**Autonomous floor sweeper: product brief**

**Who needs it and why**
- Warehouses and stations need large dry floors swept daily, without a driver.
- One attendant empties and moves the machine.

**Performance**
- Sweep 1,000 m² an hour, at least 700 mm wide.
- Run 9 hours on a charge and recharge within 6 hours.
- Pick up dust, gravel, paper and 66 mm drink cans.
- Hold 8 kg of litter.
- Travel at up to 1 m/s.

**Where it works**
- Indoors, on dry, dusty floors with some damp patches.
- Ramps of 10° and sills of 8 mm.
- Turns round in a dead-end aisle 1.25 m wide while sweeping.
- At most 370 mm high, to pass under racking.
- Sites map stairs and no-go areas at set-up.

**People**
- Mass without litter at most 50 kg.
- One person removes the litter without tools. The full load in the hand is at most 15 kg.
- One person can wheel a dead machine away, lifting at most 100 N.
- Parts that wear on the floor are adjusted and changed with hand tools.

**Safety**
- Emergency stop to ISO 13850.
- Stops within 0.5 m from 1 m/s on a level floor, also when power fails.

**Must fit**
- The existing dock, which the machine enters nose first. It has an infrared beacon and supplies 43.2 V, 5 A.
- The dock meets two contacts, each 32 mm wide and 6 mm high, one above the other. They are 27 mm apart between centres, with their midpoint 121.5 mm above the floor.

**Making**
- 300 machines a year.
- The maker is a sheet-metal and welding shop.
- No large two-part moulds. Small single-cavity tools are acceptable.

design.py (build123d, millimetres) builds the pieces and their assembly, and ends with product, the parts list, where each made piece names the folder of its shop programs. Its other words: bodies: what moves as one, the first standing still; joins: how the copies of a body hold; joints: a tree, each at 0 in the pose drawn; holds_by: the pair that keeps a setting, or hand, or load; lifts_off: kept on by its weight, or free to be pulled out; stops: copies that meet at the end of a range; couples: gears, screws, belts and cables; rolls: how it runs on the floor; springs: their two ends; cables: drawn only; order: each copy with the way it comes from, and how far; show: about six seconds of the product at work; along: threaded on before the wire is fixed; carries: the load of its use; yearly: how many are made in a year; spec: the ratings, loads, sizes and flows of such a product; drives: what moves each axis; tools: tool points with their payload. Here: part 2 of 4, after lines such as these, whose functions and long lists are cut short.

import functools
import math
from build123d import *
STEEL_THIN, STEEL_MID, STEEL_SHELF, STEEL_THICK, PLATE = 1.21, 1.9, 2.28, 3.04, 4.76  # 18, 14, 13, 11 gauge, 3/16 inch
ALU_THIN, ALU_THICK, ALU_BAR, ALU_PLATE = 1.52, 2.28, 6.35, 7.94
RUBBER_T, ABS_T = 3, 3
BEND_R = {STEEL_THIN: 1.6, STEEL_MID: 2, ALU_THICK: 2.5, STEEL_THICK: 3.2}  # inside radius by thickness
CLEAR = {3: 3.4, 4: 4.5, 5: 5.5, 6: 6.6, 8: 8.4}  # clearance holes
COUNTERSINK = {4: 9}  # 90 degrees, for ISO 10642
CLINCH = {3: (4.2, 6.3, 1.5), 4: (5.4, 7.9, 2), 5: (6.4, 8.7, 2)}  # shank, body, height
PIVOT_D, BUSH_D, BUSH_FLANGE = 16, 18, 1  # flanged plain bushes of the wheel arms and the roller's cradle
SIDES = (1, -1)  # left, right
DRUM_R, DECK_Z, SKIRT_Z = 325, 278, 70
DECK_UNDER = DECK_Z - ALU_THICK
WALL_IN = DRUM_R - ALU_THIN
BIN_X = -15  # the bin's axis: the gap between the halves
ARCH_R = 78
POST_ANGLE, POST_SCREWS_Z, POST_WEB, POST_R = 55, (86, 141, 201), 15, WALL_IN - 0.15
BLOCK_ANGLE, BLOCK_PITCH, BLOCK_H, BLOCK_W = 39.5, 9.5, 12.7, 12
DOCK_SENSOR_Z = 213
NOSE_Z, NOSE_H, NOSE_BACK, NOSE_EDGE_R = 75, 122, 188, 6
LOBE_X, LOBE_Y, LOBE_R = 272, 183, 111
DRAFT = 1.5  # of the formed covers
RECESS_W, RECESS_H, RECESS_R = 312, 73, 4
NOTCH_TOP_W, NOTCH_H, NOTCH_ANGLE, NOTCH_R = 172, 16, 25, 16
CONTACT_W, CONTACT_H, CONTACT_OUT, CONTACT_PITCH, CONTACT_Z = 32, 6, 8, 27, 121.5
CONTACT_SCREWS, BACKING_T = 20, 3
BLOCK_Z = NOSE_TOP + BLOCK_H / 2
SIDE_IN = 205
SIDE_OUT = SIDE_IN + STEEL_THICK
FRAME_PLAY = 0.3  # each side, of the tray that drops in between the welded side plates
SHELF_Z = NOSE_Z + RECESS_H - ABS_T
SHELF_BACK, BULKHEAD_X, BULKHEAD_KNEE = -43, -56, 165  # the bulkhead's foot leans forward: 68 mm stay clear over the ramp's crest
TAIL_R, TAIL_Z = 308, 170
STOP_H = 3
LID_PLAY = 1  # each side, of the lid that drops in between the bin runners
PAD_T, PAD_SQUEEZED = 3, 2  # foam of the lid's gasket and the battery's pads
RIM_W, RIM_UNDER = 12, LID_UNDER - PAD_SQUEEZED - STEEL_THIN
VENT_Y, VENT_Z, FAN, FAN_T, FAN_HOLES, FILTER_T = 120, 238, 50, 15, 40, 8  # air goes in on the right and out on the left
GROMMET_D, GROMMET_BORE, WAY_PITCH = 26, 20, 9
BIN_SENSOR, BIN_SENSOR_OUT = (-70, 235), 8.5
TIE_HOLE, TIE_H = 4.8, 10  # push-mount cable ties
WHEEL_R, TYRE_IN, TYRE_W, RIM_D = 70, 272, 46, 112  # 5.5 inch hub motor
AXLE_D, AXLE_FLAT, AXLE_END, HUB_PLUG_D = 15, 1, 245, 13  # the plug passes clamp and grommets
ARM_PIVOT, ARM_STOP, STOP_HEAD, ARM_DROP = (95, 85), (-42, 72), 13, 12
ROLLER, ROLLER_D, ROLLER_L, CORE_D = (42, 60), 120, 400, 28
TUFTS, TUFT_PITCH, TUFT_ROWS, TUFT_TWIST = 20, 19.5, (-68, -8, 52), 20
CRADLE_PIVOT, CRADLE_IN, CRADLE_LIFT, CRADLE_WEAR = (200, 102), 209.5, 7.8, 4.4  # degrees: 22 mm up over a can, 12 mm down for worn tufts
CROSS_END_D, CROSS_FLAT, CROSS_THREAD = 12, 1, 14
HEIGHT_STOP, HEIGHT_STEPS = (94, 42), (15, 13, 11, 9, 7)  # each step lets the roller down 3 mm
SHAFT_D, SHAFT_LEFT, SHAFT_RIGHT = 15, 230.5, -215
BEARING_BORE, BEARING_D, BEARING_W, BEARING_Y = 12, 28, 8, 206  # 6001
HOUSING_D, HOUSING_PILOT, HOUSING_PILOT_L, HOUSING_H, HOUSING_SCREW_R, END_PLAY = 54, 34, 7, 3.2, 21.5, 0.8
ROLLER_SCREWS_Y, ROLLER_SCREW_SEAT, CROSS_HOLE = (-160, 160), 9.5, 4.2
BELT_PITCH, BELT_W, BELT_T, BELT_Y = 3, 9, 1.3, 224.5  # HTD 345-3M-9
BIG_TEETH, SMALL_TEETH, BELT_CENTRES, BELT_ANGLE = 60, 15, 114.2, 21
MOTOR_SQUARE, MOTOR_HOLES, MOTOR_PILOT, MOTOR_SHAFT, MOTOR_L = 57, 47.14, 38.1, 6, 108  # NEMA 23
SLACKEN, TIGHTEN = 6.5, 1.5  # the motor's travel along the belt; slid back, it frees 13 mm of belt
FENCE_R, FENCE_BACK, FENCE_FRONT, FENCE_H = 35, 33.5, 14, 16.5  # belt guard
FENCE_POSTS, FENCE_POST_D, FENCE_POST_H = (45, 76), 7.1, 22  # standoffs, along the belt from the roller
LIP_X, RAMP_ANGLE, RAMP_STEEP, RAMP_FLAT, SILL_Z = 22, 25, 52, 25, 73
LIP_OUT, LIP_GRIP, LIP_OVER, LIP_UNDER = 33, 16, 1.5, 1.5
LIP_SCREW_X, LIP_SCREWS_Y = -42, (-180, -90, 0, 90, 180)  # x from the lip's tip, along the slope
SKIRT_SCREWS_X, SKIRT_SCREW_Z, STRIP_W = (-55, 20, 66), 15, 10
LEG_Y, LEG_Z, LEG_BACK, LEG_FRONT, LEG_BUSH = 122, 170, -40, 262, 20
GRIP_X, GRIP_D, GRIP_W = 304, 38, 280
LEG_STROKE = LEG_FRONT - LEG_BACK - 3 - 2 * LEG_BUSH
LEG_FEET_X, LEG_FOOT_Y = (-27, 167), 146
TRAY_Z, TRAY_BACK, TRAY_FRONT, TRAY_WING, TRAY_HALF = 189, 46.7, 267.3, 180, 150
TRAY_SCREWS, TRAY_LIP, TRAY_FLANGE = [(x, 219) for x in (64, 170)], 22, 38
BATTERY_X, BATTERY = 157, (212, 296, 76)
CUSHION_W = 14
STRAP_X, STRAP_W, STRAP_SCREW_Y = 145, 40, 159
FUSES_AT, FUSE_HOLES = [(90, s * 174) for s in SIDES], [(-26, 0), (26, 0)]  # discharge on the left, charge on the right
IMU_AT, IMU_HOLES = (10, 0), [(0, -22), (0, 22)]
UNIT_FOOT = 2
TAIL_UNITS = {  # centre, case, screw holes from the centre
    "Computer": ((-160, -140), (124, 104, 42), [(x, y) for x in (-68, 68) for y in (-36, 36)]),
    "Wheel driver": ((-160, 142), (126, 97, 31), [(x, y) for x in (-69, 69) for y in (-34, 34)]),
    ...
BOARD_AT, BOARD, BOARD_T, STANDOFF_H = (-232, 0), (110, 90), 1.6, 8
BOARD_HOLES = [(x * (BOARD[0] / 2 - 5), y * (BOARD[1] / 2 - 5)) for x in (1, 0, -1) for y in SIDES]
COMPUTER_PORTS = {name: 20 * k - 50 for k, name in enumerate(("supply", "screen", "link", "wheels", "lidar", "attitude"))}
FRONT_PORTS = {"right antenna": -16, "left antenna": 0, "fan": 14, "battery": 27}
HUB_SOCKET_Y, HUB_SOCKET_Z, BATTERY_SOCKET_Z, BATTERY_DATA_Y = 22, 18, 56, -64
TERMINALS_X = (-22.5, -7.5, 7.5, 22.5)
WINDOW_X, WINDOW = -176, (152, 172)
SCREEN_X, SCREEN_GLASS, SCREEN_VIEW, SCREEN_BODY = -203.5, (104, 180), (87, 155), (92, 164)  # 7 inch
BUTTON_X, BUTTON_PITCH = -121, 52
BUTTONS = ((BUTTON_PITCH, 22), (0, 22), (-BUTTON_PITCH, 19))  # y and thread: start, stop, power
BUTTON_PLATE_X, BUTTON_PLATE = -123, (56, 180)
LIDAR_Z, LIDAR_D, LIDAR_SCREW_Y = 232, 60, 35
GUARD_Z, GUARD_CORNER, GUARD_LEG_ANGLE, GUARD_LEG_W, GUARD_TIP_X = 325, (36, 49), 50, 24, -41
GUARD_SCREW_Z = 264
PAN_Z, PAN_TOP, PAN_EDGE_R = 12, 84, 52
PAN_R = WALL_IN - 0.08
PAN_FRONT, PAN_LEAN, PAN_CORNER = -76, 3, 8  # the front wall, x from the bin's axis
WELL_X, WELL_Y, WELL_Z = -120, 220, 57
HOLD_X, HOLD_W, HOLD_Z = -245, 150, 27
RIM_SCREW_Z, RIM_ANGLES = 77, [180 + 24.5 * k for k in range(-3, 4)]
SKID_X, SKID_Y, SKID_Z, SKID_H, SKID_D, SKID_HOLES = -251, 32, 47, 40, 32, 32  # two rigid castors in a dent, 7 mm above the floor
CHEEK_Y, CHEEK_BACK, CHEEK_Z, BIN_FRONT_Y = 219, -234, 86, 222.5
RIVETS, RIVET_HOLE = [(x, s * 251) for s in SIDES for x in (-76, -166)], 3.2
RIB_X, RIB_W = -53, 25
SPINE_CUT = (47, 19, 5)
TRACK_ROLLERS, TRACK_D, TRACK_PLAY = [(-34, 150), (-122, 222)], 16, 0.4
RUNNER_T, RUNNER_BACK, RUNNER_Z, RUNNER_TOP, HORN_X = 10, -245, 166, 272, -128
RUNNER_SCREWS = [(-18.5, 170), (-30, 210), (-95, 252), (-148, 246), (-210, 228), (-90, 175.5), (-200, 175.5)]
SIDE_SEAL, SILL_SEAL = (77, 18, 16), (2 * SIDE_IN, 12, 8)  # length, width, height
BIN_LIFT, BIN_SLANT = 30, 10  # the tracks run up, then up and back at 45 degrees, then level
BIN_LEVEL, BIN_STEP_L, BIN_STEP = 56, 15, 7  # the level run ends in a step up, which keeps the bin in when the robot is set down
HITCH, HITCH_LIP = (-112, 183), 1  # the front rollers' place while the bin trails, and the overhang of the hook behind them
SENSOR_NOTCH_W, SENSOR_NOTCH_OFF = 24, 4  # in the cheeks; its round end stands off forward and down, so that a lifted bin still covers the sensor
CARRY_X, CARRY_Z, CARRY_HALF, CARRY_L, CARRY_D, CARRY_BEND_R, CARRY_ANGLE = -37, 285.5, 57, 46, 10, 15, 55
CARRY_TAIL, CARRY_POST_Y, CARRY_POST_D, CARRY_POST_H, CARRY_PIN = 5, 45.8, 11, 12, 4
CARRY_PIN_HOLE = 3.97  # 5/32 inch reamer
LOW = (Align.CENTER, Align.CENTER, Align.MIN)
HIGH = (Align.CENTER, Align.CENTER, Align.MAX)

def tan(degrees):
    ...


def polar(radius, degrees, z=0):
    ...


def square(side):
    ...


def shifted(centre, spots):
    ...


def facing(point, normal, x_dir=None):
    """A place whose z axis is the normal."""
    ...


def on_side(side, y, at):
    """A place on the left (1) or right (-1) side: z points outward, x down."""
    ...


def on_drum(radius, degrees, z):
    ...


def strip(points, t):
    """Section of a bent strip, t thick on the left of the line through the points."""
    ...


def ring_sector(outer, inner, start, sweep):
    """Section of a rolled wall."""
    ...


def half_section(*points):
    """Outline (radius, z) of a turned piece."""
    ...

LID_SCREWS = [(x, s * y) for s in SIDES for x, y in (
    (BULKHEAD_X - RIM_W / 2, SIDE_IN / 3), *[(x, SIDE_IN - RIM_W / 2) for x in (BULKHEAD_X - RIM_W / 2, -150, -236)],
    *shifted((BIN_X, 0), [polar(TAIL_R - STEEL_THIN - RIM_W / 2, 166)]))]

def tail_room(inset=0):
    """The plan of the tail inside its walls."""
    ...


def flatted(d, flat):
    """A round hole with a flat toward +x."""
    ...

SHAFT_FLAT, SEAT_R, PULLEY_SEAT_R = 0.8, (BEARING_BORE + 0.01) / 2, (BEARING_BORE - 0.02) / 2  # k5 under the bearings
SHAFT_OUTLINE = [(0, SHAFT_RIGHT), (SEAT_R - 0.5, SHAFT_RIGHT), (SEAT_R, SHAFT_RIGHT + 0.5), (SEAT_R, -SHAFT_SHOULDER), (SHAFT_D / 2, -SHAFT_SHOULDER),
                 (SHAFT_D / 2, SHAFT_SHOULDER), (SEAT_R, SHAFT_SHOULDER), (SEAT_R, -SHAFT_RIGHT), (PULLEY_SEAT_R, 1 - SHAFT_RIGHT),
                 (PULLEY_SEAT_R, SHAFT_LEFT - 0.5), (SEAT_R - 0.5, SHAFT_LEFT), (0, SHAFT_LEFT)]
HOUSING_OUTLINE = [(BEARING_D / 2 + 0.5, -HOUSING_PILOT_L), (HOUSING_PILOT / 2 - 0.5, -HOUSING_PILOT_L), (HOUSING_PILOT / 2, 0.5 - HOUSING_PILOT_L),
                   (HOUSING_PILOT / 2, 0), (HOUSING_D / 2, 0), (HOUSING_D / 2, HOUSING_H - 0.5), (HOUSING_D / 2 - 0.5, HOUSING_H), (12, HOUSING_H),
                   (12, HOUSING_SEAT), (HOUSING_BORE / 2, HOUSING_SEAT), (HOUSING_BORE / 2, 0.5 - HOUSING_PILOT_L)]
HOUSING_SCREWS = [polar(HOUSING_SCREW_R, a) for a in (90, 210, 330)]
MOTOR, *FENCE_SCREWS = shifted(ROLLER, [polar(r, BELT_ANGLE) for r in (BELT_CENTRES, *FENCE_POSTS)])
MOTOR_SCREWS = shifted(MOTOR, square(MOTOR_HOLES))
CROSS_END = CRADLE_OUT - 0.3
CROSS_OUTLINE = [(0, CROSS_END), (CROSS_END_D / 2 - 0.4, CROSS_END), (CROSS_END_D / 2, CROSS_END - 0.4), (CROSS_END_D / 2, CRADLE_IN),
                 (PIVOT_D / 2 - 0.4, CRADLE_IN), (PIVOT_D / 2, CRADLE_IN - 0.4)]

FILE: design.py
def cradle_arm(driven):
    """Rests on the height stop, and rises when the roller meets something large. Its end covers the side plate's slot."""
    rest, reach = HEIGHT_STOP[1] + HEIGHT_STEPS[0], MOTOR_SQUARE / 2 + 3
    x, z = CRADLE_PIVOT
    top = [(MOTOR[0] + reach, MOTOR[1] + reach), (MOTOR[0] - reach - SLACKEN, MOTOR[1] + reach), (84, 98)] if driven else [(84, 92)]
    under = [(MOTOR[0] + reach, MOTOR[1] - reach)] if driven else []
    with BuildPart() as part:
        with BuildSketch(Plane.XZ):
            Polygon((ROLLER[0], rest), (HEIGHT_STOP[0] + 16, rest), *under, (x + 5, z - 13), (x + 3, z + 13.6), *top, (ROLLER[0], z), align=None)
            with Locations(CRADLE_PIVOT):
                Circle(14)
            with Locations((ROLLER[0], ROLLER[1] + 8)):
                SlotCenterToCenter(16, HOUSING_D + 2, rotation=90)
            with Locations(CRADLE_PIVOT):
                add(flatted(CROSS_END_D + 0.2, CROSS_FLAT), rotation=-90, mode=Mode.SUBTRACT)
            with Locations(ROLLER):
                Circle(HOUSING_PILOT / 2 + 0.1, mode=Mode.SUBTRACT)
                with Locations(*HOUSING_SCREWS):
                    Circle(2, mode=Mode.SUBTRACT)
            if driven:  # the motor slides along the belt to tension it
                with Locations(*FENCE_SCREWS):
                    Circle(FENCE_POST_D / 2, mode=Mode.SUBTRACT)
                for width, places in ((MOTOR_PILOT + 0.4, [MOTOR]), (CLEAR[4], MOTOR_SCREWS)):
                    with Locations(*shifted(polar((TIGHTEN - SLACKEN) / 2, BELT_ANGLE), places)):
                        SlotCenterToCenter(SLACKEN + TIGHTEN, width, rotation=BELT_ANGLE, mode=Mode.SUBTRACT)
            else:
                with Locations((128, 82)):
                    SlotCenterToCenter(64, 16, rotation=16, mode=Mode.SUBTRACT)
        extrude(amount=-STEEL_THICK)
    return part.part


def make_cradle_arm_left():
    return cradle_arm(True)


def make_cradle_arm_right():
    return cradle_arm(False)


def make_cross_shaft():
    """Ties both arms together, by a flat at each end."""
    with BuildPart() as part:
        revolve(half_section(*[(r, -z) for r, z in CROSS_OUTLINE], *CROSS_OUTLINE[::-1]), Axis.Z)
        for s in SIDES:
            with Locations((CROSS_END_D / 2 - CROSS_FLAT, 0, s * (CRADLE_IN + 2))):
                Box(4, PIVOT_D, 4, align=(Align.MIN, Align.CENTER, Align.CENTER), mode=Mode.SUBTRACT)
            with Locations((0, 0, s * CROSS_END)):
                Cylinder(3, 2 * CROSS_THREAD, mode=Mode.SUBTRACT)
                Cylinder(2.5, 2 * (CROSS_THREAD + 3), mode=Mode.SUBTRACT)
    return part.part


def fenced(sides):
    """The corners of a polygon whose sides are given by the angle of their normal and their distance."""
    corners = []
    for (a, p), (b, q) in zip(sides, [*sides[1:], sides[0]]):
        turn = polar(1, b - a)
        corners.append(Vector(p, (q - p * turn.X) / turn.Y).rotate(Axis.Z, a))
    return corners


def make_height_stop():
    """Five flats at falling distances from its screw. It is loosened and turned from outside, ahead of the wheel."""
    with BuildPart() as part:
        with BuildSketch() as outline:
            Polygon(*fenced([(180 + 72 * k, step) for k, step in enumerate(HEIGHT_STEPS)]), align=None)
            fillet(outline.vertices(), 1)
            Circle(CLEAR[5] / 2, mode=Mode.SUBTRACT)
        extrude(amount=PLATE)
    return part.part


def make_roller_shaft():
    """z runs from right to left."""
    with BuildPart() as part:
        revolve(half_section(*SHAFT_OUTLINE), Axis.Z)
        with Locations((SEAT_R - SHAFT_FLAT, 0, SHAFT_LEFT)):
            Box(2, SHAFT_D, 2 * (SHAFT_LEFT - BELT_Y), align=(Align.MIN, Align.CENTER, Align.MAX), mode=Mode.SUBTRACT)
        with Locations(*[(0, 0, y) for y in ROLLER_SCREWS_Y]):
            Cylinder(CROSS_HOLE / 2, 2 * SHAFT_D, rotation=(0, 90, 0), mode=Mode.SUBTRACT)
    return part.part


def make_bearing_housing():
    """Its screws lie flush, since the roller's pulley turns over them."""
    with BuildPart() as part:
        revolve(half_section(*HOUSING_OUTLINE), Axis.Z)
        with Locations(*[(-p.Y, p.X, HOUSING_H) for p in HOUSING_SCREWS]):
            CounterSinkHole(CLEAR[4] / 2, COUNTERSINK[4] / 2, HOUSING_H, 90)
    return part.part


def make_roller_half():
    """Half a tube core with three chevron rows of tufts, each a third of a pitch on from the last, so that their tracks overlap.
    Two screws through the shaft bind both halves and carry the torque.
    The tufts are drawn as the floor bends them; free, they are 3 mm longer"""
    tufts = [(row, TUFT_PITCH * (k - (TUFTS - 1) / 2 + (n - 1) / 3)) for n, row in enumerate(TUFT_ROWS) for k in range(TUFTS)]
    tufts = [(row, z) for row, z in tufts if row != TUFT_ROWS[1] or all(abs(z - y) > 8 for y in ROLLER_SCREWS_Y)]
    with BuildPart() as part:
        with BuildSketch():
            Circle(CORE_D / 2)
            Circle(SHAFT_D / 2, mode=Mode.SUBTRACT)
            with Locations((0.25, 0)):
                Rectangle(CORE_D, CORE_D, align=(Align.MIN, Align.CENTER), mode=Mode.INTERSECT)
        extrude(amount=ROLLER_L / 2, both=True)
        with Locations(*[on_drum(CORE_D / 2 - 2, row + TUFT_TWIST * abs(z) / (ROLLER_L / 2), z) for row, z in tufts]):
            Cone(2.5, 7, (ROLLER_D - CORE_D) / 2 + 1.6, align=LOW)
        with Locations(*[on_drum(CORE_D / 2, 0, y) for y in ROLLER_SCREWS_Y]):
            Hole(CROSS_HOLE / 2, CORE_D / 2)
        with BuildSketch(*[Plane(on_drum(ROLLER_SCREW_SEAT, 0, y)) for y in ROLLER_SCREWS_Y]):  # takes the head or the nut
            RegularPolygon(3.6, 6, major_radius=False)
        extrude(amount=CORE_D / 2 - ROLLER_SCREW_SEAT, mode=Mode.SUBTRACT)
    return part.part


def make_roller_motor():
    """z = 0 is the flange's face."""
    bore = MOTOR_SHAFT / 2 + 0.03
    with BuildPart() as part:
        with BuildSketch():
            RectangleRounded(MOTOR_SQUARE, MOTOR_SQUARE, 5)
            with Locations(*square(MOTOR_HOLES)):
                Circle(2, mode=Mode.SUBTRACT)
        extrude(amount=-6)
        Cylinder(MOTOR_SQUARE / 2 - 1, MOTOR_L, align=HIGH)
        Cylinder(MOTOR_PILOT / 2, 1.6, align=LOW)
        revolve(half_section((0, 1.6), (bore, 1.6), (bore, -14.9), (15.4, -14.9), (15.4, -85.1), (bore, -85.1), (bore, -98), (0, -98)), Axis.Z, mode=Mode.SUBTRACT)
        with Locations((0, 0, -MOTOR_L)):
            Box(16, 10, 6, align=HIGH)  # socket
    return part.part


def make_roller_motor_shaft():
    r, end = MOTOR_SHAFT / 2, SHAFT_LEFT - CRADLE_IN
    with BuildPart() as part:
        revolve(half_section((0, end), (r - 0.4, end), (r, end - 0.4), (r, -15), (15, -15), (15, -85), (r, -85), (r, -97), (0, -97)), Axis.Z)
        with Locations((r - 0.5, 0, 3)):
            Box(1, MOTOR_SHAFT, end, align=(Align.MIN, Align.CENTER, Align.MIN), mode=Mode.SUBTRACT)
    return part.part


def pulley_r(teeth):
    return teeth * BELT_PITCH / math.pi / 2 - 0.38  # HTD 3M


def pulley(teeth, bore, screw, screw_z, hub=0):
    """Flanged toothed pulley; z = 0 is the belt's middle."""
    r, half = pulley_r(teeth), BELT_W / 2 + 0.5
    with BuildPart() as part:
        with BuildSketch():
            Circle(r)
            with PolarLocations(r - 0.25, teeth, 180 / teeth):
                Circle(0.95, mode=Mode.SUBTRACT)
        extrude(amount=half, both=True)
        with Locations((0, 0, half + 0.5), (0, 0, -half - 0.5)):
            Cylinder(r + 2.2, 1)
        if hub:
            with Locations((0, 0, -half - 1)):
                Cylinder(r + 2.2, hub, align=HIGH)
        Hole(bore / 2)
        with Locations(on_drum(0, 0, screw_z)):
            Cylinder(screw / 2, r + 3, align=LOW, mode=Mode.SUBTRACT)
    return part.part


SMALL_SCREW_Z = -9.2


def make_roller_pulley():
    return pulley(BIG_TEETH, BEARING_BORE, 4, 0)


def make_motor_pulley():
    return pulley(SMALL_TEETH, MOTOR_SHAFT, 3, SMALL_SCREW_Z, hub=6.5)


BELT_WRAP = math.degrees(math.acos((pulley_r(BIG_TEETH) - pulley_r(SMALL_TEETH)) / BELT_CENTRES))  # half the wrap on the small pulley


def make_belt():
    """About the roller's axis, with the motor along x; the teeth lie in the pulleys' grooves"""
    big, small, wrap = pulley_r(BIG_TEETH), pulley_r(SMALL_TEETH), BELT_WRAP
    with BuildPart() as part:
        with BuildSketch():
            for grow, mode in ((BELT_T, Mode.ADD), (0, Mode.SUBTRACT)):
                with BuildLine():
                    a = CenterArc((0, 0), big + grow, wrap, 360 - 2 * wrap)
                    b = CenterArc((BELT_CENTRES, 0), small + grow, -wrap, 2 * wrap)
                    Line(a @ 1, b @ 0)
                    Line(b @ 1, a @ 0)
                make_face(mode=mode)
        extrude(amount=BELT_W / 2, both=True)
    return part.part


def make_belt_guard():
    """A face with five flanges round the belt, on the left arm's standoffs; x and y are the arm's x and z, and z = 0 is its outer face."""
    t = STEEL_THIN
    inset = BEND_R[t] + t
    sides = ((BELT_ANGLE, BELT_CENTRES + FENCE_FRONT), (BELT_ANGLE + BELT_WRAP, FENCE_R), (180, FENCE_BACK), (240, FENCE_BACK), (360 + BELT_ANGLE - BELT_WRAP, FENCE_R))
    corners = [Vector(ROLLER) + p for p in fenced([(angle, reach - inset) for angle, reach in sides])]
    with BuildPart() as part:
        with BuildSketch():
            Polygon(*corners, align=None)
            with Locations(*FENCE_SCREWS):
                Circle(CLEAR[4] / 2, mode=Mode.SUBTRACT)
        extrude(amount=t)
        for a, b in zip(corners, [*corners[1:], corners[0]]):
            along = (b - a).normalized()
            section = Plane((a + b) / 2, (along.Y, -along.X, 0), -along) * strip([(-1, 0), (inset, 0), (inset, FENCE_H)], t)
            extrude(section, amount=(b - a).length / 2 - 1.5, both=True)
    return part.part


def pierced_strip(length, above, below, t, holes):
    """A strip along x that reaches above and below its row of M3 holes."""
    with BuildPart() as part:
        with BuildSketch():
            with Locations((0, (above - below) / 2)):
                RectangleRounded(length, above + below, 2)
            with Locations(*[(x, 0) for x in holes]):
                Circle(CLEAR[3] / 2, mode=Mode.SUBTRACT)
        extrude(amount=t)
    return part.part


SKIRT_X, SKIRT_L = 4, 152
LIP_HALF, LIP_HEEL, LIP_GROOVE = SIDE_IN - 1, -LIP_OUT - LIP_GRIP, -LIP_OVER - STEEL_MID
LIP_SECTION = [(0, 0), (LIP_HEEL, 0), (LIP_HEEL, -LIP_OVER), (-LIP_OUT, -LIP_OVER), (-LIP_OUT, LIP_GROOVE), (LIP_HEEL, LIP_GROOVE),
               (LIP_HEEL, LIP_GROOVE - LIP_UNDER), (3 - LIP_OUT, LIP_GROOVE - LIP_UNDER), (-1.5, -1.5 * tan(RAMP_ANGLE))]
LIP_STRIP_Z = LIP_GROOVE - LIP_UNDER - STEEL_THIN


def make_lip():
    """An extruded wedge whose groove is pushed onto the ramp's edge and clamped by screws from below. Its feather edge lies on the floor,
    and the tufts wipe its face. The origin is the tip, and x runs down the slope."""
    with BuildPart() as part:
        with BuildSketch(Plane.XZ):
            Polygon(*LIP_SECTION, align=None)
        extrude(amount=LIP_HALF, both=True)
        with BuildSketch():  # notches, open behind, that slide over the ramp's nuts
            with Locations(*[(LIP_HEEL, y) for y in LIP_SCREWS_Y]):
                SlotCenterToCenter(2 * (LIP_SCREW_X - LIP_HEEL), CLINCH[3][1] + 0.7)
        extrude(amount=-LIP_OVER, mode=Mode.SUBTRACT)
        with Locations(*[(LIP_SCREW_X, y, LIP_GROOVE) for y in LIP_SCREWS_Y]):
            Hole(CLEAR[3] / 2, LIP_UNDER)
    return part.part


def make_skirt():
    return pierced_strip(SKIRT_L, STRIP_W / 2, SKIRT_SCREW_Z - 1, RUBBER_T, [x - SKIRT_X for x in SKIRT_SCREWS_X])


def make_skirt_strip():
    return pierced_strip(SKIRT_L, STRIP_W / 2, STRIP_W / 2, STEEL_MID, [x - SKIRT_X for x in SKIRT_SCREWS_X])


def make_lip_strip():
    return pierced_strip(2 * LIP_HALF, STRIP_W / 2, STRIP_W / 2, STEEL_THIN, LIP_SCREWS_Y)


# ================================================================ pull handle: three sections; the outer two have a guide bush in front, the inner two a stop collar behind
OUTER_TUBE, MIDDLE_TUBE, INNER_TUBE = (26, 34), (20, 28), (15, 23)


def tube_section(x, size, grow=0, centres=(0,)):
    with BuildSketch(Plane.YZ.offset(x)) as section:
        with Locations(*[(y, 0) for y in centres]):
            RectangleRounded(size[0] + grow, size[1] + grow, 3 + grow / 2)
    return section.sketch


def make_handle_housing():
    legs, drop = (LEG_Y, -LEG_Y), SHELF_Z - LEG_Z
    with BuildPart() as part:
        extrude(tube_section(LEG_BACK, OUTER_TUBE, 0, legs), amount=LEG_FRONT - LEG_BACK)
        with Locations(*[(x, 0, drop) for x in LEG_FEET_X]):
            Box(22, 2 * LEG_FOOT_Y + 16, 5, align=LOW)
            with Locations(*[(0, y) for y in legs]):
                Box(22, MIDDLE_TUBE[0] - 2, 9, align=LOW)
            with Locations(*[(0, s * LEG_FOOT_Y, 5) for s in SIDES]):
                Hole(CLEAR[5] / 2, 5)
        extrude(tube_section(LEG_BACK + 3, MIDDLE_TUBE, 3, legs), amount=LEG_STROKE + LEG_BUSH, mode=Mode.SUBTRACT)
        extrude(tube_section(LEG_FRONT, MIDDLE_TUBE, 0.3, legs), amount=-LEG_BUSH, mode=Mode.SUBTRACT)
    return part.part


def make_handle_tube():
    back = LEG_BACK + 3
    with BuildPart() as part:
        extrude(tube_section(back, MIDDLE_TUBE), amount=LEG_FRONT - LEG_BACK)
        extrude(tube_section(back, MIDDLE_TUBE, 2.7), amount=LEG_BUSH)
        extrude(tube_section(back + 3, INNER_TUBE, 2.6), amount=LEG_STROKE + LEG_BUSH, mode=Mode.SUBTRACT)
        extrude(tube_section(LEG_FRONT + 3, INNER_TUBE, 0.3), amount=-LEG_BUSH, mode=Mode.SUBTRACT)
    return part.part


def make_handle_grip():
    legs, back, socket = (LEG_Y, -LEG_Y), LEG_BACK + 6, LEG_FRONT + 6
    with BuildPart() as part:
        with BuildSketch(Plane.XZ):
            with Locations((GRIP_X, 0)):
                Circle(GRIP_D / 2)
                Rectangle(GRIP_X - socket, GRIP_D, align=(Align.MAX, Align.CENTER))
        extrude(amount=GRIP_W / 2, both=True)
        fillet(part.edges().filter_by(lambda e: abs(e.center().Y) > LEG_Y and e.center().X > socket + 1), 4)
        with BuildSketch(Plane.XZ):
            with Locations((GRIP_X, 0)):
                Rectangle(GRIP_X - socket, GRIP_D, align=(Align.MAX, Align.CENTER))
                Circle(GRIP_D / 2, mode=Mode.SUBTRACT)
        extrude(amount=2 * LEG_Y - GRIP_W / 2, both=True, mode=Mode.SUBTRACT)
        extrude(tube_section(back, INNER_TUBE, 0, legs), amount=socket - back)
        extrude(tube_section(back, INNER_TUBE, 2.3, legs), amount=LEG_BUSH)
        extrude(tube_section(back, INNER_TUBE, -2.4, legs), amount=socket - back, mode=Mode.SUBTRACT)
    return part.part

# ================================================================ battery and electronics
def make_battery_tray():
    """Padded lips hold the pack fore and aft; the wings' flanges go to the side plates."""
    t, half, lip = ALU_THICK, SIDE_IN - FRAME_PLAY, TRAY_LIP
    wing_back = TRAY_BACK + 7
    with BuildPart() as part:
        extrude(Plane.XZ * strip([(TRAY_BACK, lip), (TRAY_BACK, 0), (TRAY_FRONT, 0), (TRAY_FRONT, lip)], t), amount=TRAY_HALF, both=True)
        extrude(Plane.YZ.offset(wing_back) * strip([(-half, TRAY_FLANGE), (-half, 0), (half, 0), (half, TRAY_FLANGE)], t), amount=TRAY_WING - wing_back, dir=(1, 0, 0))
        with Locations(*[on_side(s, half, (x, z - TRAY_Z)) for s in SIDES for x, z in TRAY_SCREWS]):
            Hole(CLINCH[4][0] / 2, t)
        with Locations(*[(STRAP_X, s * STRAP_SCREW_Y) for s in SIDES], *[p for at in FUSES_AT for p in shifted(at, FUSE_HOLES)]):
            Hole(CLINCH[4][0] / 2, t)
    return part.part


def make_battery_pad():
    with BuildPart() as part:
        with BuildSketch():
            RectangleRounded(BATTERY[0] - 6, BATTERY[1] - 6, 10)
            RectangleRounded(BATTERY[0] - 66, BATTERY[1] - 66, 10, mode=Mode.SUBTRACT)
        extrude(amount=PAD_T)
    return part.part


def make_battery_cushion():
    with BuildPart() as part:
        with BuildSketch():
            RectangleRounded(BATTERY[1] - 20, CUSHION_W, 3)
        extrude(amount=PAD_T)
    return part.part


def make_battery():
    with BuildPart() as part:
        Box(*BATTERY, align=LOW)
        fillet(part.edges(), 3)
        with Locations(*[(-70, s * (BATTERY[1] / 2 + 5), BATTERY_SOCKET_Z) for s in SIDES]):
            Box(36, 10, 16)  # discharge socket on the left, charge socket on the right
        with Locations((-BATTERY[0] / 2, BATTERY_DATA_Y, BATTERY_SOCKET_Z)):
            Box(12, 12, 10)  # the management board's CAN socket
    return part.part


def make_battery_strap():
    half, high, foot = BATTERY[1] / 2 + 1, PAD_SQUEEZED + BATTERY[2], STRAP_SCREW_Y + 9
    with BuildPart() as part:
        extrude(Plane.YZ * strip([(-foot, 0), (-half, 0), (-half, high), (half, high), (half, 0), (foot, 0)], STEEL_MID), amount=STRAP_W / 2, both=True)
        with Locations(*[(0, s * STRAP_SCREW_Y) for s in SIDES]):
            Hole(CLEAR[4] / 2, STEEL_MID)
    return part.part


def cased_unit(case, holes, screw=4, sockets=(), fins=0):
    """A case on a foot plate; sockets are (centre, size) of the blocks that its plugs go into."""
    reach = [max(case[k], 2 * max(abs(p[k]) for p in holes) + 11) for k in (0, 1)]
    with BuildPart() as part:
        Box(*case, align=LOW)
        if fins:
            with Locations((0, 0, case[2])), GridLocations(0, case[1] / (fins + 1), 1, fins):
                Box(case[0], case[1] / (fins + 1) / 2, 12, mode=Mode.SUBTRACT)
        with BuildSketch():
            RectangleRounded(*reach, 2)
            with Locations(*holes):
                Circle(CLEAR[screw] / 2, mode=Mode.SUBTRACT)
        extrude(amount=UNIT_FOOT)
        for centre, size in sockets:
            with Locations(centre):
                Box(*size)
    return part.part


def make_computer():
    return cased_unit(*TAIL_UNITS["Computer"][1:], fins=11, sockets=[((x, 54, 24), (14, 6, 12)) for x in COMPUTER_PORTS.values()] + [((64, y, 24), (6, 8, 8)) for y in FRONT_PORTS.values()])


def make_wheel_driver():
    with BuildPart() as part:
        add(cased_unit(*TAIL_UNITS["Wheel driver"][1:], fins=9, sockets=[((-66, 14, 16), (8, 20, 12)), ((-66, -10, 16), (8, 8, 8)), ((10, -50, 16), (14, 6, 10))]))
        with Locations(*[(66, s * HUB_SOCKET_Y, HUB_SOCKET_Z) for s in SIDES]):
            Cylinder(HUB_PLUG_D / 2, 8, rotation=(0, 90, 0))
    return part.part


def make_brush_converter():
    return cased_unit(*TAIL_UNITS["Brush converter"][1:], fins=7, sockets=[((-33, y, 14), (8, 18, 12)) for y in (-16, 16)] + [((18, -37, 20), (10, 8, 8))])


def make_logic_converter():
    return cased_unit(*TAIL_UNITS["Logic converter"][1:], sockets=[((0, y, 25), (18, 10, 8)) for y in (-10, 10)])


def make_contactor():
    return cased_unit(*TAIL_UNITS["Contactor"][1:], sockets=[((x, y, 47), (10, 10, 8)) for x, y in ((10, -11), (10, 11), (-10, 0))])


def make_terminal_block():
    return cased_unit(*TAIL_UNITS["Terminal block"][1:], sockets=[((x, 0, 21), (10, 22, 6)) for x in TERMINALS_X])


def make_fuse_holder():
    return cased_unit((38, 24, 26), FUSE_HOLES, sockets=[((x, 0, 28), (10, 12, 6)) for x in (-11, 11)])


def make_attitude_sensor():
    return cased_unit((36, 34, 16), IMU_HOLES, screw=3, sockets=[((-20, 0, 10), (6, 12, 8))])


def make_control_board():
    with BuildPart() as part:
        with BuildSketch():
            RectangleRounded(*BOARD, 3)
            with Locations(*BOARD_HOLES):
                Circle(1.6, mode=Mode.SUBTRACT)
        extrude(amount=BOARD_T)
    return part.part


def make_antenna():
    with BuildPart() as part:
        Box(16, 48, 2, align=HIGH)
    return part.part


def make_bin_sensor():
    """z = 0 at the side plate's outer face."""
    with BuildPart() as part:
        revolve(half_section((0, BIN_SENSOR_OUT), (3.5, BIN_SENSOR_OUT), (4, BIN_SENSOR_OUT - 0.5), (4, -26), (3, -26), (3, -34), (0, -34)), Axis.Z)
    return part.part


def grommet(t, bore):
    with BuildPart() as part:
        revolve(half_section((bore / 2, -2), (GROMMET_D / 2 + 2, -2), (GROMMET_D / 2 + 2, 0), (GROMMET_D / 2, 0), (GROMMET_D / 2, t),
                             (GROMMET_D / 2 + 1, t), (GROMMET_D / 2 - 0.5, t + 2), (bore / 2, t + 2)), Axis.Z)
    return part.part


def make_grommet(t):
    return grommet(t, GROMMET_BORE)


def make_cable_seal():
    """Slit, so that it goes round leads that have their plugs. A skin in each way closes on its lead or blanks it; the ways are drawn open"""
    with BuildPart() as part:
        add(grommet(STEEL_MID, 0))
        with Locations(*square(WAY_PITCH)):
            Hole(3.3)
    return part.part


def make_fan():
    """Blows filtered air into the tail; z = 0 lies on the bulkhead. Its impeller is drawn as one with the frame"""
    with BuildPart() as part:
        with BuildSketch():
            RectangleRounded(FAN, FAN, 4)
            Circle(FAN / 2 - 1.5, mode=Mode.SUBTRACT)
            Circle(12)
            with PolarLocations(18, 7):
                Rectangle(14, 1.5)
            with Locations(*square(FAN_HOLES)):
                Circle(1.5, mode=Mode.SUBTRACT)
        extrude(amount=FAN_T)
    return part.part


def make_air_filter():
    """A louvred frame that holds a filter mat; the mat is left out"""
    with BuildPart() as part:
        with BuildSketch():
            RectangleRounded(FAN + 4, FAN + 4, 4)
            with Locations(*square(FAN_HOLES)):
                Circle(CLEAR[3] / 2, mode=Mode.SUBTRACT)
            with GridLocations(0, 6.5, 1, 5):
                Rectangle(FAN - 6, 5, mode=Mode.SUBTRACT)
        extrude(amount=FILTER_T)
        Cylinder(FAN / 2 - 2, FILTER_T - 2, align=LOW, mode=Mode.SUBTRACT)
    return part.part


def make_cable_tie():
    """z = 0 on the sheet, and the cable runs along x. The loop is drawn at one size for all leads"""
    r, grip = TIE_HOLE / 2 - 0.05, STEEL_THICK + 0.05
    with BuildPart() as part:
        revolve(half_section((0, -grip - 4), (r - 0.8, -grip - 4), (r + 0.5, -grip), (r, -grip), (r, 0), (4.5, 0), (4.5, 1), (2, 1.5), (2, TIE_H - 4), (0, TIE_H - 4)), Axis.Z)
        Box(8, 1.6, grip + 4, align=HIGH, mode=Mode.SUBTRACT)
        with BuildSketch(Plane.YZ):
            with Locations((0, TIE_H)):
                Circle(4.7)
                Circle(3.5, mode=Mode.SUBTRACT)
        extrude(amount=2.3, both=True)
    return part.part


# ================================================================ panel
def make_tail_lid():
    """Seats on the edges of the tail's walls."""
    with BuildPart() as part:
        with BuildSketch():
            with Locations((BIN_X, 0)):
                Circle(TAIL_R)
            with Locations((BULKHEAD_X + STEEL_MID, 0)):
                Rectangle(DRUM_R, 2 * (SIDE_OUT - LID_PLAY), align=(Align.MAX, Align.CENTER), mode=Mode.INTERSECT)
            with Locations((SCREEN_X, 0)):
                RectangleRounded(SCREEN_BODY[0] + 1, SCREEN_BODY[1] + 1, 2, mode=Mode.SUBTRACT)
            for y, d in BUTTONS:
                with Locations((BUTTON_X, y)):
                    Circle(d / 2 + 0.15, mode=Mode.SUBTRACT)
            with Locations(*LID_SCREWS):
                Circle(CLEAR[3] / 2, mode=Mode.SUBTRACT)
        extrude(amount=-ALU_THICK)
    return part.part


def make_lid_gasket():
    """Closed-cell foam, drawn free; the lid squeezes it by a third"""
    with BuildPart() as part:
        with BuildSketch():
            add(tail_room(0.5))
            add(tail_room(RIM_W - 0.5), mode=Mode.SUBTRACT)
            with Locations(*LID_SCREWS):
                Circle(CLEAR[3] / 2, mode=Mode.SUBTRACT)
        extrude(amount=PAD_T)
    return part.part


def make_button_plate():
    with BuildPart() as part:
        with BuildSketch():
            RectangleRounded(*BUTTON_PLATE, 2)
            for y, d in BUTTONS:
                with Locations((BUTTON_X - BUTTON_PLATE_X, y)):
                    Circle(d / 2 + 0.15, mode=Mode.SUBTRACT)
        extrude(amount=ALU_THIN)
    return part.part


def make_screen():
    with BuildPart() as part:
        with BuildSketch():
            RectangleRounded(*SCREEN_GLASS, 2)
        extrude(amount=2)
        with BuildSketch(Plane.XY.offset(2)):  # the glass lies within a bezel
            RectangleRounded(*SCREEN_VIEW, 2)
        extrude(amount=-0.5, mode=Mode.SUBTRACT)
        with BuildSketch():
            RectangleRounded(*SCREEN_BODY, 2)
        extrude(amount=-12)
        with Locations((0, -50, -12)):
            Box(30, 12, 6, align=HIGH)  # socket
    return part.part


def button(thread, head):
    """A panel switch: head is its outline above the panel; barrel and contact block hang below."""
    with BuildPart() as part:
        revolve(half_section((0, -30), (thread / 2 - 2, -30), (thread / 2 - 2, -16), (thread / 2, -16), (thread / 2, 0), *head), Axis.Z)
        with Locations((0, 0, -30)):
            Box(8, 12, 6, align=HIGH)  # socket
    return part.part


def make_start_button():
    return button(BUTTONS[0][1], [(13, 0), (13, 3), (10, 4), (10, 10), (13.5, 11), (13.5, 14.5), (12, 15.7), (0, 16)])


def make_stop_button():
    return button(BUTTONS[1][1], [(14.5, 0), (14.5, 5), (12, 8), (9, 8), (9, 13), (13, 16), (15, 19), (15, 24), (13.5, 25.5), (0, 26)])


def make_power_button():
    return button(BUTTONS[2][1], [(12, 0), (12, 9.5), (11, 10.5), (0, 10.5)])


def make_panel_nut(thread):
    with BuildPart() as part:
        with BuildSketch():
            RegularPolygon(thread / 2 + 2.5, 6, major_radius=False)
            Circle(thread / 2, mode=Mode.SUBTRACT)
        extrude(amount=3)
    return part.part


def make_rubber_stop():
    with BuildPart() as part:
        Cylinder(5, STOP_H, align=HIGH)
    return part.part


# ================================================================ lidar, guard and front cover
GUARD_LEG_OUT = BEND_R[STEEL_MID] + STEEL_MID


def guard_leg(side, z=0):
    """The middle of a leg's bend line: x along the leg, z the way its outer face looks."""
    along = polar(1, side * GUARD_LEG_ANGLE)
    middle = Vector(GUARD_CORNER[0], side * GUARD_CORNER[1], z) - along * (GUARD_LEG_W / 2)
    return facing(middle, polar(1, side * (GUARD_LEG_ANGLE + 90)), along * -side)


def make_lidar():
    ring, top = 284 - LIDAR_Z, GUARD_Z - 4 - LIDAR_Z
    r = LIDAR_D / 2
    with BuildPart() as part:
        revolve(half_section((0, 0), (r, 0), (r, ring - 1), (r - 1, ring), (r - 3, ring), (r - 4, ring - 2), (23.5, ring - 2), (20.5, top - 5), (21.5, top - 5), (21.5, top), (0, top)), Axis.Z)
        with BuildSketch():  # the spine in the blind quarter
            with Locations((-26, 0)):
                RectangleRounded(22, 15, 4)
        extrude(amount=top)
        with BuildSketch():
            RectangleRounded(30, 2 * LIDAR_SCREW_Y + 10, 4)
            with Locations(*[(0, s * LIDAR_SCREW_Y) for s in SIDES]):
                Circle(CLEAR[3] / 2, mode=Mode.SUBTRACT)
        extrude(amount=4)
        Box(12, 10, 6, align=HIGH)  # socket
    return part.part


def make_lidar_guard():
    """z = 0 is its top. The legs stand edge-on to the beam."""
    t, tip_r = STEEL_MID, 9
    corner = Vector(GUARD_CORNER)
    heel = corner - polar(GUARD_LEG_W, GUARD_LEG_ANGLE)
    shoulder, tip = Vector(-9, 22.5), polar(tip_r, 116) + (GUARD_TIP_X + tip_r, 0)
    with BuildPart() as part:
        with BuildSketch() as outline:
            with BuildLine():
                half = [corner, heel, shoulder, tip]
                Polyline(*half[::-1], *[(p.X, -p.Y) for p in half])
                ThreePointArc(tip, (GUARD_TIP_X, 0), (tip.X, -tip.Y))
            make_face()
            fillet([outline.vertices().sort_by_distance((shoulder.X, s * shoulder.Y))[0] for s in SIDES], 40)
        extrude(amount=t, dir=(0, 0, -1))
        for side in SIDES:
            leg = Plane(guard_leg(side))
            section = strip([(GUARD_LEG_OUT, GUARD_SCREW_Z - 7 - GUARD_Z), (GUARD_LEG_OUT, 0), (-1, 0)], t)
            extrude(Plane(leg.origin, leg.z_dir, leg.z_dir.cross(Vector(0, 0, 1))) * section, amount=GUARD_LEG_W / 2, both=True)
            with Locations(guard_leg(side, GUARD_SCREW_Z - GUARD_Z) * Pos(0, 0, GUARD_LEG_OUT)):
                Hole(CLEAR[4] / 2, t)
        with Locations((corner.X, 0)):
            Box(10, 2 * corner.Y, 2 * t, align=(Align.MIN, Align.CENTER, Align.CENTER), mode=Mode.SUBTRACT)
    return part.part


def make_guard_lug():
    """Welded under the front deck"""
    high = DECK_UNDER - GUARD_SCREW_Z
    with BuildPart() as part:
        with BuildSketch():
            Rectangle(GUARD_LEG_W - 4, 2 * high)
            Circle(2, mode=Mode.SUBTRACT)
        extrude(amount=-PLATE)
    return part.part


def make_front_deck():
    with BuildPart() as part:
        with BuildSketch():
            Circle(DRUM_R)
            Rectangle(DRUM_R, 2 * DRUM_R, align=(Align.MIN, Align.CENTER), mode=Mode.INTERSECT)
            Circle(LIDAR_D / 2 + 1.5, mode=Mode.SUBTRACT)
            for side in SIDES:
                with Locations((guard_leg(side) * Pos(0, 0, GUARD_LEG_OUT - STEEL_MID / 2)).position):
                    Rectangle(GUARD_LEG_W + 0.6, STEEL_MID + 0.5, rotation=side * GUARD_LEG_ANGLE, mode=Mode.SUBTRACT)
        extrude(amount=ALU_THICK)
    return part.part


def wheel_arch(side):
    """What a wheel takes out of a rolled wall, cut square to the sheet."""
    with BuildPart() as part:
        for y in (DRUM_R - 20, DRUM_R + 5):
            with BuildSketch(Plane((0, side * y, WHEEL_R), (1, 0, 0), (0, -1, 0))):
                Ellipse(ARCH_R * y / (DRUM_R - 10), ARCH_R)
        loft()
    return part.part


def make_front_wall():
    with BuildPart() as part:
        extrude(Plane.XY.offset(SKIRT_Z) * ring_sector(DRUM_R, WALL_IN, -90, 180), amount=DECK_UNDER - SKIRT_Z, dir=(0, 0, 1))
        add([wheel_arch(s) for s in SIDES], mode=Mode.SUBTRACT)
        with Locations((0, 0, NOSE_Z)):
            add(nose_body(-1.2, 10, recess=False), mode=Mode.SUBTRACT)
        with Locations(*[on_drum(DRUM_R, *p) for p in POST_SCREWS + BLOCK_SCREWS]):
            Hole(CLEAR[4] / 2, 2 * ALU_THIN)
        with Locations(on_drum(DRUM_R, 0, DOCK_SENSOR_Z)):
            Hole(6.15, 2 * ALU_THIN)
    return part.part


def make_dock_sensor():
    with BuildPart() as part:
        revolve(half_section((0, -22), (6, -22), (6, 0), (8, 0), (8, 2), (6.5, 3), (6.5, 5), (9, 6), (9, 11), (8, 12), (0, 12)), Axis.Z)
    return part.part


# ================================================================ nose
POST_SCREWS = [(s * POST_ANGLE, z) for s in SIDES for z in POST_SCREWS_Z]
BLOCK_SCREWS = [(s * BLOCK_ANGLE + k * BLOCK_PITCH, BLOCK_Z) for s in SIDES for k in (-1, 0, 1)]
CONTACT_FRAME = facing((LOBE_X + LOBE_R - (CONTACT_Z - NOSE_Z) * tan(DRAFT), 0, CONTACT_Z), (1, 0, tan(DRAFT)), (0, 1, 0))
CONTACT_HOLES = [(a * CONTACT_SCREWS / 2, b * CONTACT_PITCH / 2) for b in SIDES for a in SIDES]
BLOCK_R, BLOCK_HALF, INSERT_L = WALL_IN - 0.05, BLOCK_PITCH + 1.5, 6


@functools.cache
def nose_body(inset, below=0, recess=True):
    """The nose as a solid, smaller all round by inset and longer at the rim by below."""
    with BuildPart() as part:
        for z in (-below, NOSE_H - inset):
            with BuildSketch(Plane.XY.offset(z)):
                with Locations((LOBE_X, 0)):
                    SlotCenterToCenter(2 * LOBE_Y, 2 * (LOBE_R - inset - z * tan(DRAFT)), rotation=90)
        loft()
        if recess:
            with BuildSketch(Plane.YZ) as section:
                with Locations((0, RECESS_H - inset)):
                    Trapezoid(RECESS_W + 2 * inset, NOSE_H, 90 + DRAFT, align=(Align.CENTER, Align.MIN))
                fillet(section.vertices().group_by(Axis.Y)[0], RECESS_R + inset)
            extrude(amount=2 * LOBE_X, mode=Mode.SUBTRACT)
        tops = part.faces().filter_by(Axis.Z).group_by(Axis.Z)[-1].edges()
        mouth = part.edges().filter_by(lambda e: RECESS_H - inset - 1 < e.center().Z and abs(e.center().X - LOBE_X) > 1 and abs(e.center().Y) < RECESS_W / 2 + inset + 3)
        fillet(tops + mouth, NOSE_EDGE_R - inset)
    return part.part


def make_nose():
    with BuildPart() as part:
        add(nose_body(0))
        add(nose_body(ABS_T, 1), mode=Mode.SUBTRACT)
        split(bisect_by=Plane.YZ.offset(NOSE_BACK))
        with BuildSketch(Plane.YZ.offset(LOBE_X)) as notch:  # lets cans and small bottles in
            Trapezoid(NOTCH_TOP_W + 2 * NOTCH_H / tan(NOTCH_ANGLE), NOTCH_H, NOTCH_ANGLE, align=(Align.CENTER, Align.MIN))
            fillet(notch.vertices().group_by(Axis.Y)[-1], NOTCH_R)
        extrude(amount=2 * LOBE_R, mode=Mode.SUBTRACT)
        with Locations(*[Pos(0, 0, -NOSE_Z) * CONTACT_FRAME * Pos(p) for p in CONTACT_HOLES]):
            Hole(CLEAR[3] / 2, 2 * ABS_T)
    return part.part


def make_nose_block():
    """Glued on a lobe behind the front wall, for its screws"""
    with BuildPart() as part:
        extrude(ring_sector(BLOCK_R, BLOCK_R - BLOCK_W, -BLOCK_HALF, 2 * BLOCK_HALF), amount=BLOCK_H, dir=(0, 0, 1))
        with Locations(*[on_drum(BLOCK_R, k * BLOCK_PITCH, BLOCK_H / 2) for k in (-1, 0, 1)]):
            Hole(2.5, INSERT_L + 3)
    return part.part


CONTACT_CORNER, CONTACT_EDGE, CONTACT_THREAD = 2.5, 1.5, 4.8


def make_charging_contact():
    with BuildPart() as part:
        with BuildSketch():
            RectangleRounded(CONTACT_W, CONTACT_H, CONTACT_CORNER)
        extrude(amount=CONTACT_OUT)
        fillet(part.edges().group_by(Axis.Z)[-1], CONTACT_EDGE)
        with Locations(*[(s * CONTACT_SCREWS / 2, 0) for s in SIDES]):
            Hole(1.5, CONTACT_THREAD)
            Hole(1.25, CONTACT_THREAD + 1)
    return part.part


def make_contact_backing():
    """Spreads the dock's push behind the nose's wall"""
    with BuildPart() as part:
        with BuildSketch():
            RectangleRounded(CONTACT_W + 12, CONTACT_PITCH + 12, 3)
            with Locations(*CONTACT_HOLES):
                Circle(CLEAR[3] / 2, mode=Mode.SUBTRACT)
        extrude(amount=-BACKING_T)
    return part.part


# ================================================================ bin, about its own axis
def make_bin_deck():
    with BuildPart() as part:
        with BuildSketch():
            Circle(DRUM_R)
            Rectangle(DRUM_R, 2 * DRUM_R, align=(Align.MAX, Align.CENTER), mode=Mode.INTERSECT)
            with Locations((WINDOW_X - BIN_X, 0)):
                RectangleRounded(*WINDOW, 10, mode=Mode.SUBTRACT)
            with Locations((-BIN_X, 0)):
                Circle(LIDAR_D / 2 + 2, mode=Mode.SUBTRACT)
            RectangleRounded(*SPINE_CUT, mode=Mode.SUBTRACT)
            with Locations(*RIVETS):
                Circle(RIVET_HOLE / 2, mode=Mode.SUBTRACT)
            with Locations(*[(CARRY_X - BIN_X, s * CARRY_POST_Y) for s in SIDES]):
                Circle(CLEAR[6] / 2, mode=Mode.SUBTRACT)
        extrude(amount=ALU_THICK)
    return part.part


def make_bin_rib():
    """Flat under the deck, so that it passes 9 mm over the stop button; it spreads the carry posts' pull"""
    with BuildPart() as part:
        with BuildSketch():
            with Locations((RIB_X, 0)):
                Rectangle(RIB_W, 2 * (CHEEK_Y - 2), align=(Align.MIN, Align.CENTER))
            Circle(LIDAR_D / 2 + 2, mode=Mode.SUBTRACT)
            with Locations((BIN_X, 0)):
                RectangleRounded(*SPINE_CUT, mode=Mode.SUBTRACT)
            with Locations(*[(CARRY_X, s * CARRY_POST_Y) for s in SIDES]):
                Circle(CLEAR[6] / 2, mode=Mode.SUBTRACT)
        extrude(amount=-ALU_BAR)
    return part.part


def make_bin_wall():
    with BuildPart() as part:
        extrude(Plane.XY.offset(SKIRT_Z) * ring_sector(DRUM_R, WALL_IN, 90, 180), amount=DECK_UNDER - SKIRT_Z, dir=(0, 0, 1))
        add([wheel_arch(s) for s in SIDES], mode=Mode.SUBTRACT)
        with Locations(*[on_drum(DRUM_R, a, RIM_SCREW_Z) for a in RIM_ANGLES]):
            Hole(CLEAR[4] / 2, 2 * ALU_THIN)
    return part.part


def make_bin_front():
    """Closes the bin beside the frame, above the wheel."""
    with BuildPart() as part:
        with BuildSketch():
            Rectangle(WALL_IN - 0.05 - BIN_FRONT_Y, DECK_UNDER - WHEEL_R - ARCH_R - 2, align=(Align.CENTER, Align.MAX))
        extrude(amount=ALU_THICK / 2, both=True)
    return part.part


def make_bin_cheek_left():
    """The side of the litter room, with two track rollers; its lower front corner leaves room for the hub motor's lead.
    While the bin stands on the level part of its tracks, the bin sensor looks through the notch and reports it as out"""
    t, top = ALU_THICK, DECK_UNDER - ALU_THICK - BEND_R[ALU_THICK]
    flange_front, flange_back = RIVETS[0][0] + 30, RIVETS[1][0] - 14
    notch = Vector(BIN_SENSOR) + (BIN_SLANT + SENSOR_NOTCH_OFF - BIN_X, -BIN_LIFT - BIN_SLANT - SENSOR_NOTCH_OFF)
    with BuildPart() as part:
        with BuildSketch(Plane.XZ.offset(-CHEEK_Y)):
            Polygon((0, top), (CHEEK_BACK, top), (CHEEK_BACK, CHEEK_Z), (-46, CHEEK_Z), (0, TRACK_ROLLERS[0][1] - 6), align=None)
            with Locations(*shifted((-BIN_X, 0), TRACK_ROLLERS)):
                Circle(CLINCH[5][0] / 2, mode=Mode.SUBTRACT)
            SlotCenterPoint((0, notch.Y), notch, SENSOR_NOTCH_W, mode=Mode.SUBTRACT)
        extrude(amount=-t)
        section = strip([(RIVETS[0][1] + 9, DECK_UNDER), (CHEEK_Y, DECK_UNDER), (CHEEK_Y, DECK_UNDER - 12)], t)
        extrude(Plane.YZ.offset(flange_front) * section, amount=flange_front - flange_back, dir=(-1, 0, 0))
        with Locations(*[(x, y, DECK_UNDER) for x, y in RIVETS[:2]]):
            Hole(RIVET_HOLE / 2, t)
    return part.part


def make_bin_cheek_right():
    with BuildPart() as part:
        add(mirror(make_bin_cheek_left(), Plane.XZ, mode=Mode.PRIVATE))
    return part.part


def pan_dent(length, width, high, inset):
    """A rounded step pressed up into the pan's floor."""
    with BuildPart() as part:
        with BuildSketch():
            RectangleRounded(length + 2 * inset, width + 2 * inset, 20 + inset)
        extrude(amount=high + inset, taper=4)
        fillet(part.edges().group_by(Axis.Z)[-1], 5 + inset)
    return part.part


@functools.cache
def pan_body(inset, above=0):
    """The pan as a solid, smaller all round by inset and higher at the rim by above."""
    floor, rim = PAN_Z + inset, PAN_R - inset
    front = Plane((PAN_FRONT - inset, 0, PAN_TOP), z_dir=(1, 0, -tan(PAN_LEAN)))
    with BuildPart() as part:
        with BuildSketch(Plane.XZ) as section:
            Polygon((0, floor), (rim - (PAN_TOP - floor) * tan(DRAFT), floor), (rim + above * tan(DRAFT), PAN_TOP + above), (0, PAN_TOP + above), align=None)
            fillet(section.vertices().group_by(Axis.Y)[0].sort_by(Axis.X)[-1], PAN_EDGE_R - inset)
        revolve(axis=Axis.Z)
        split(bisect_by=front, keep=Keep.BOTTOM)
        fillet(part.faces().sort_by(Axis.X)[-1].edges().sort_by(Axis.Z)[:-1], PAN_CORNER - inset)
        with Locations(*[(WELL_X + 250, s * (WELL_Y + 100)) for s in SIDES]):  # over the trolley wheels
            add(pan_dent(500, 200, WELL_Z, inset), mode=Mode.SUBTRACT)
        with Locations((HOLD_X - 60, 0)):  # finger hold for tipping it out
            add(pan_dent(120, HOLD_W, HOLD_Z, inset), mode=Mode.SUBTRACT)
        with Locations((SKID_X, 0)):
            add(pan_dent(56, 130, SKID_Z, inset), mode=Mode.SUBTRACT)
    return part.part


SKID_SCREWS = [(SKID_X, a * SKID_Y + b * SKID_HOLES / 2) for a in SIDES for b in SIDES]


def make_bin_pan():
    with BuildPart() as part:
        add(pan_body(0))
        add(pan_body(ABS_T, 1), mode=Mode.SUBTRACT)
        with Locations(*[(x, y, SKID_Z) for x, y in SKID_SCREWS]):
            Cylinder(CLEAR[4] / 2, 2 * ABS_T, align=LOW, mode=Mode.SUBTRACT)
        with Locations(*[on_drum(PAN_R, a, RIM_SCREW_Z) for a in RIM_ANGLES]):
            Hole(CLEAR[4] / 2, 2 * ABS_T)
    return part.part


def make_bin_castor_fork():
    """At a ramp's foot these castors meet the floor before the pan does, and lift the bin in its tracks; z = 0 is the mounting face"""
    axle = SKID_D / 2 - SKID_H
    with BuildPart() as part:
        with BuildSketch(Plane.XZ):
            Polygon((14, 0), (-14, 0), (-5, axle - 5), (5, axle - 5), align=None)
        extrude(amount=9, both=True)
        Box(30, 14.4, SKID_H, align=HIGH, mode=Mode.SUBTRACT)
        with BuildSketch():
            RectangleRounded(28, SKID_HOLES + 10, 4)
            with Locations(*[(0, s * SKID_HOLES / 2) for s in SIDES]):
                Circle(CLEAR[4] / 2, mode=Mode.SUBTRACT)
        extrude(amount=-2)
        with Locations((0, 0, axle)):
            Cylinder(2.5, 20, rotation=(90, 0, 0))
    return part.part


def make_bin_castor_wheel():
    with BuildPart() as part:
        Cylinder(SKID_D / 2, 14)
        fillet(part.edges().filter_by(GeomType.CIRCLE), 3)
        Hole(2.54)
    return part.part


def make_bin_runner():
    """Two tracks keep the bin level while it rises over the buttons and starts backward. The upper one then slopes, and sets the bin down on its
    castors; the lower one holds its front up as far as a flared mouth. Pushed in on its castors, the bin finds its way home.
    When the robot is tipped back, the floor lifts the bin by its castors: the horn over the upper track steers it back, clear of the lidar, and
    the front rollers drop into the hitch, where the bin swings and trails. Drawn by its handle, it runs them along the roof, past the hitch"""
    half, rise, run = (TRACK_D + TRACK_PLAY) / 2, BIN_LIFT + BIN_SLANT, BIN_SLANT + BIN_LEVEL
    lower, upper = ([Vector(x, z + TRACK_PLAY / 2), Vector(x, z + BIN_LIFT), Vector(x - BIN_SLANT, z + rise), Vector(x - run, z + rise),
                     Vector(x - run - BIN_STEP_L, z + rise + BIN_STEP), Vector(RUNNER_BACK, z + rise + BIN_STEP)] for x, z in TRACK_ROLLERS)
    low, high, crest = lower[-1].Y, upper[2].Y, upper[4].X - 5
    under_horn, into_hitch = [upper[2], upper[2] + Vector(-BIN_SLANT, BIN_SLANT)], [lower[3], Vector(HITCH)]
    with BuildPart() as part:
        with BuildSketch(Plane.XZ) as outline:
            Polygon((-11, 132), (-11, 212), (-96, RUNNER_TOP), (HORN_X, RUNNER_TOP), (HORN_X, high), (crest, high), (RUNNER_BACK, 234), (RUNNER_BACK, RUNNER_Z),
                    (-60, RUNNER_Z), (-54, 132), align=None)
            fillet(outline.vertices(), 3)
            for way in (lower, upper, under_horn, into_hitch):
                for a, b in zip(way, way[1:]):
                    SlotCenterPoint((a + b) / 2, b, 2 * half, mode=Mode.SUBTRACT)
            with Locations((HITCH[0] - half + HITCH_LIP, HITCH[1])):  # leaves the hook a blunt lip
                Rectangle(half, half, align=Align.MIN, mode=Mode.SUBTRACT)
            Polygon((RUNNER_BACK + 30, low + half), (RUNNER_BACK, low + 24), (RUNNER_BACK, low - 25), (RUNNER_BACK + 30, low - half), align=None, mode=Mode.SUBTRACT)
            with Locations((-178, 230)):
                RectangleRounded(36, 28, 8, mode=Mode.SUBTRACT)
            with Locations(BIN_SENSOR):
                Circle(6.5, mode=Mode.SUBTRACT)
            with Locations(*RUNNER_SCREWS):
                Circle(2, mode=Mode.SUBTRACT)
        extrude(amount=-RUNNER_T)
    return part.part


def make_track_stud():
    """z = 0 lies on the cheek"""
    with BuildPart() as part:
        revolve(half_section((0, -6), (2.5, -6), (2.5, 0), (4.5, 0), (4.5, 1.5), (3, 1.5), (3, 7.6), (4.5, 7.6), (4.5, 8.8), (0, 8.8)), Axis.Z)
        with BuildSketch(Plane.XY.offset(8.8)):
            RegularPolygon(1.5, 6, major_radius=False)
        extrude(amount=-3, mode=Mode.SUBTRACT)
    return part.part


def make_track_roller():
    with BuildPart() as part:
        with Locations((0, 0, 1.55)):
            Cylinder(TRACK_D / 2, 6, align=LOW)
        chamfer(part.edges().filter_by(GeomType.CIRCLE), 0.5)
        Hole(3.03)
    return part.part

def foam_seal(length, width, high):
    """On the frame, round the bin's mouth. Cheek or pan rides up its rounded back and squeezes it by 30 %"""
    with BuildPart() as part:
        with BuildSketch(Plane.YZ) as section:
            Rectangle(width, high, align=(Align.CENTER, Align.MIN))
            fillet(section.vertices().group_by(Axis.Y)[-1], high / 3)
        extrude(amount=length / 2, both=True)
    return part.part


def make_bin_seal():
    return foam_seal(*SIDE_SEAL)


def make_sill_seal():
    return foam_seal(*SILL_SEAL)


def make_carry_handle():
    """y is its pivot; the legs run along z."""
    with BuildPart() as part:
        with BuildLine():
            FilletPolyline((0, -CARRY_HALF, -CARRY_TAIL), (0, -CARRY_HALF, CARRY_L), (0, CARRY_HALF, CARRY_L), (0, CARRY_HALF, -CARRY_TAIL), radius=CARRY_BEND_R)
        with BuildSketch(Plane((0, -CARRY_HALF, -CARRY_TAIL))):
            Circle(CARRY_D / 2)
        sweep()
        Cylinder(CARRY_PIN / 2 + 0.1, 3 * CARRY_HALF, rotation=(90, 0, 0), mode=Mode.SUBTRACT)
    return part.part


POST_STUD = 17
POST_OUTLINE = [(0, -POST_STUD), (2.3, -POST_STUD), (3, 0.7 - POST_STUD), (3, -2), (2.3, -2), (2.3, 0), (CARRY_POST_D / 2, 0),
                (CARRY_POST_D / 2, CARRY_POST_H - 1), (CARRY_POST_D / 2 - 1, CARRY_POST_H), (0, CARRY_POST_H)]


def make_carry_post():
    with BuildPart() as part:
        revolve(half_section(*POST_OUTLINE), Axis.Z)
        with Locations((0, 0, CARRY_Z - DECK_Z)):
            Cylinder(CARRY_PIN_HOLE / 2, 2 * CARRY_POST_D, rotation=(90, 0, 0), mode=Mode.SUBTRACT)
    return part.part


# ================================================================ standard parts
def make_button_screw(d, length):
    """ISO 7380"""
    (r, key), high = {3: (2.85, 2), 4: (3.8, 2.5), 5: (4.75, 3), 6: (5.25, 4), 8: (7, 5)}[d], 0.55 * d
    with BuildPart() as part:
        with BuildSketch(Plane.XZ):
            with BuildLine():
                Polyline((0.39 * d, high), (0, high), (0, -length), (0.38 * d, -length), (d / 2, 0.12 * d - length), (d / 2, 0), (r, 0), (r, 0.08 * d))
                RadiusArc((r, 0.08 * d), (0.39 * d, high), -1.1 * d)
            make_face()
        revolve(axis=Axis.Z)
        with BuildSketch(Plane.XY.offset(high)):
            RegularPolygon(key / 2, 6, major_radius=False)
        extrude(amount=-0.35 * d, mode=Mode.SUBTRACT)
    return part.part


def make_cap_screw(d, length):
    """ISO 4762"""
    with BuildPart() as part:
        Cylinder({4: 3.5, 8: STOP_HEAD / 2}[d], d, align=LOW)
        Cylinder(d / 2, length, align=HIGH)
        with BuildSketch(Plane.XY.offset(d)):
            RegularPolygon({4: 1.5, 8: 3}[d], 6, major_radius=False)
        extrude(amount=-0.55 * d, mode=Mode.SUBTRACT)
    return part.part
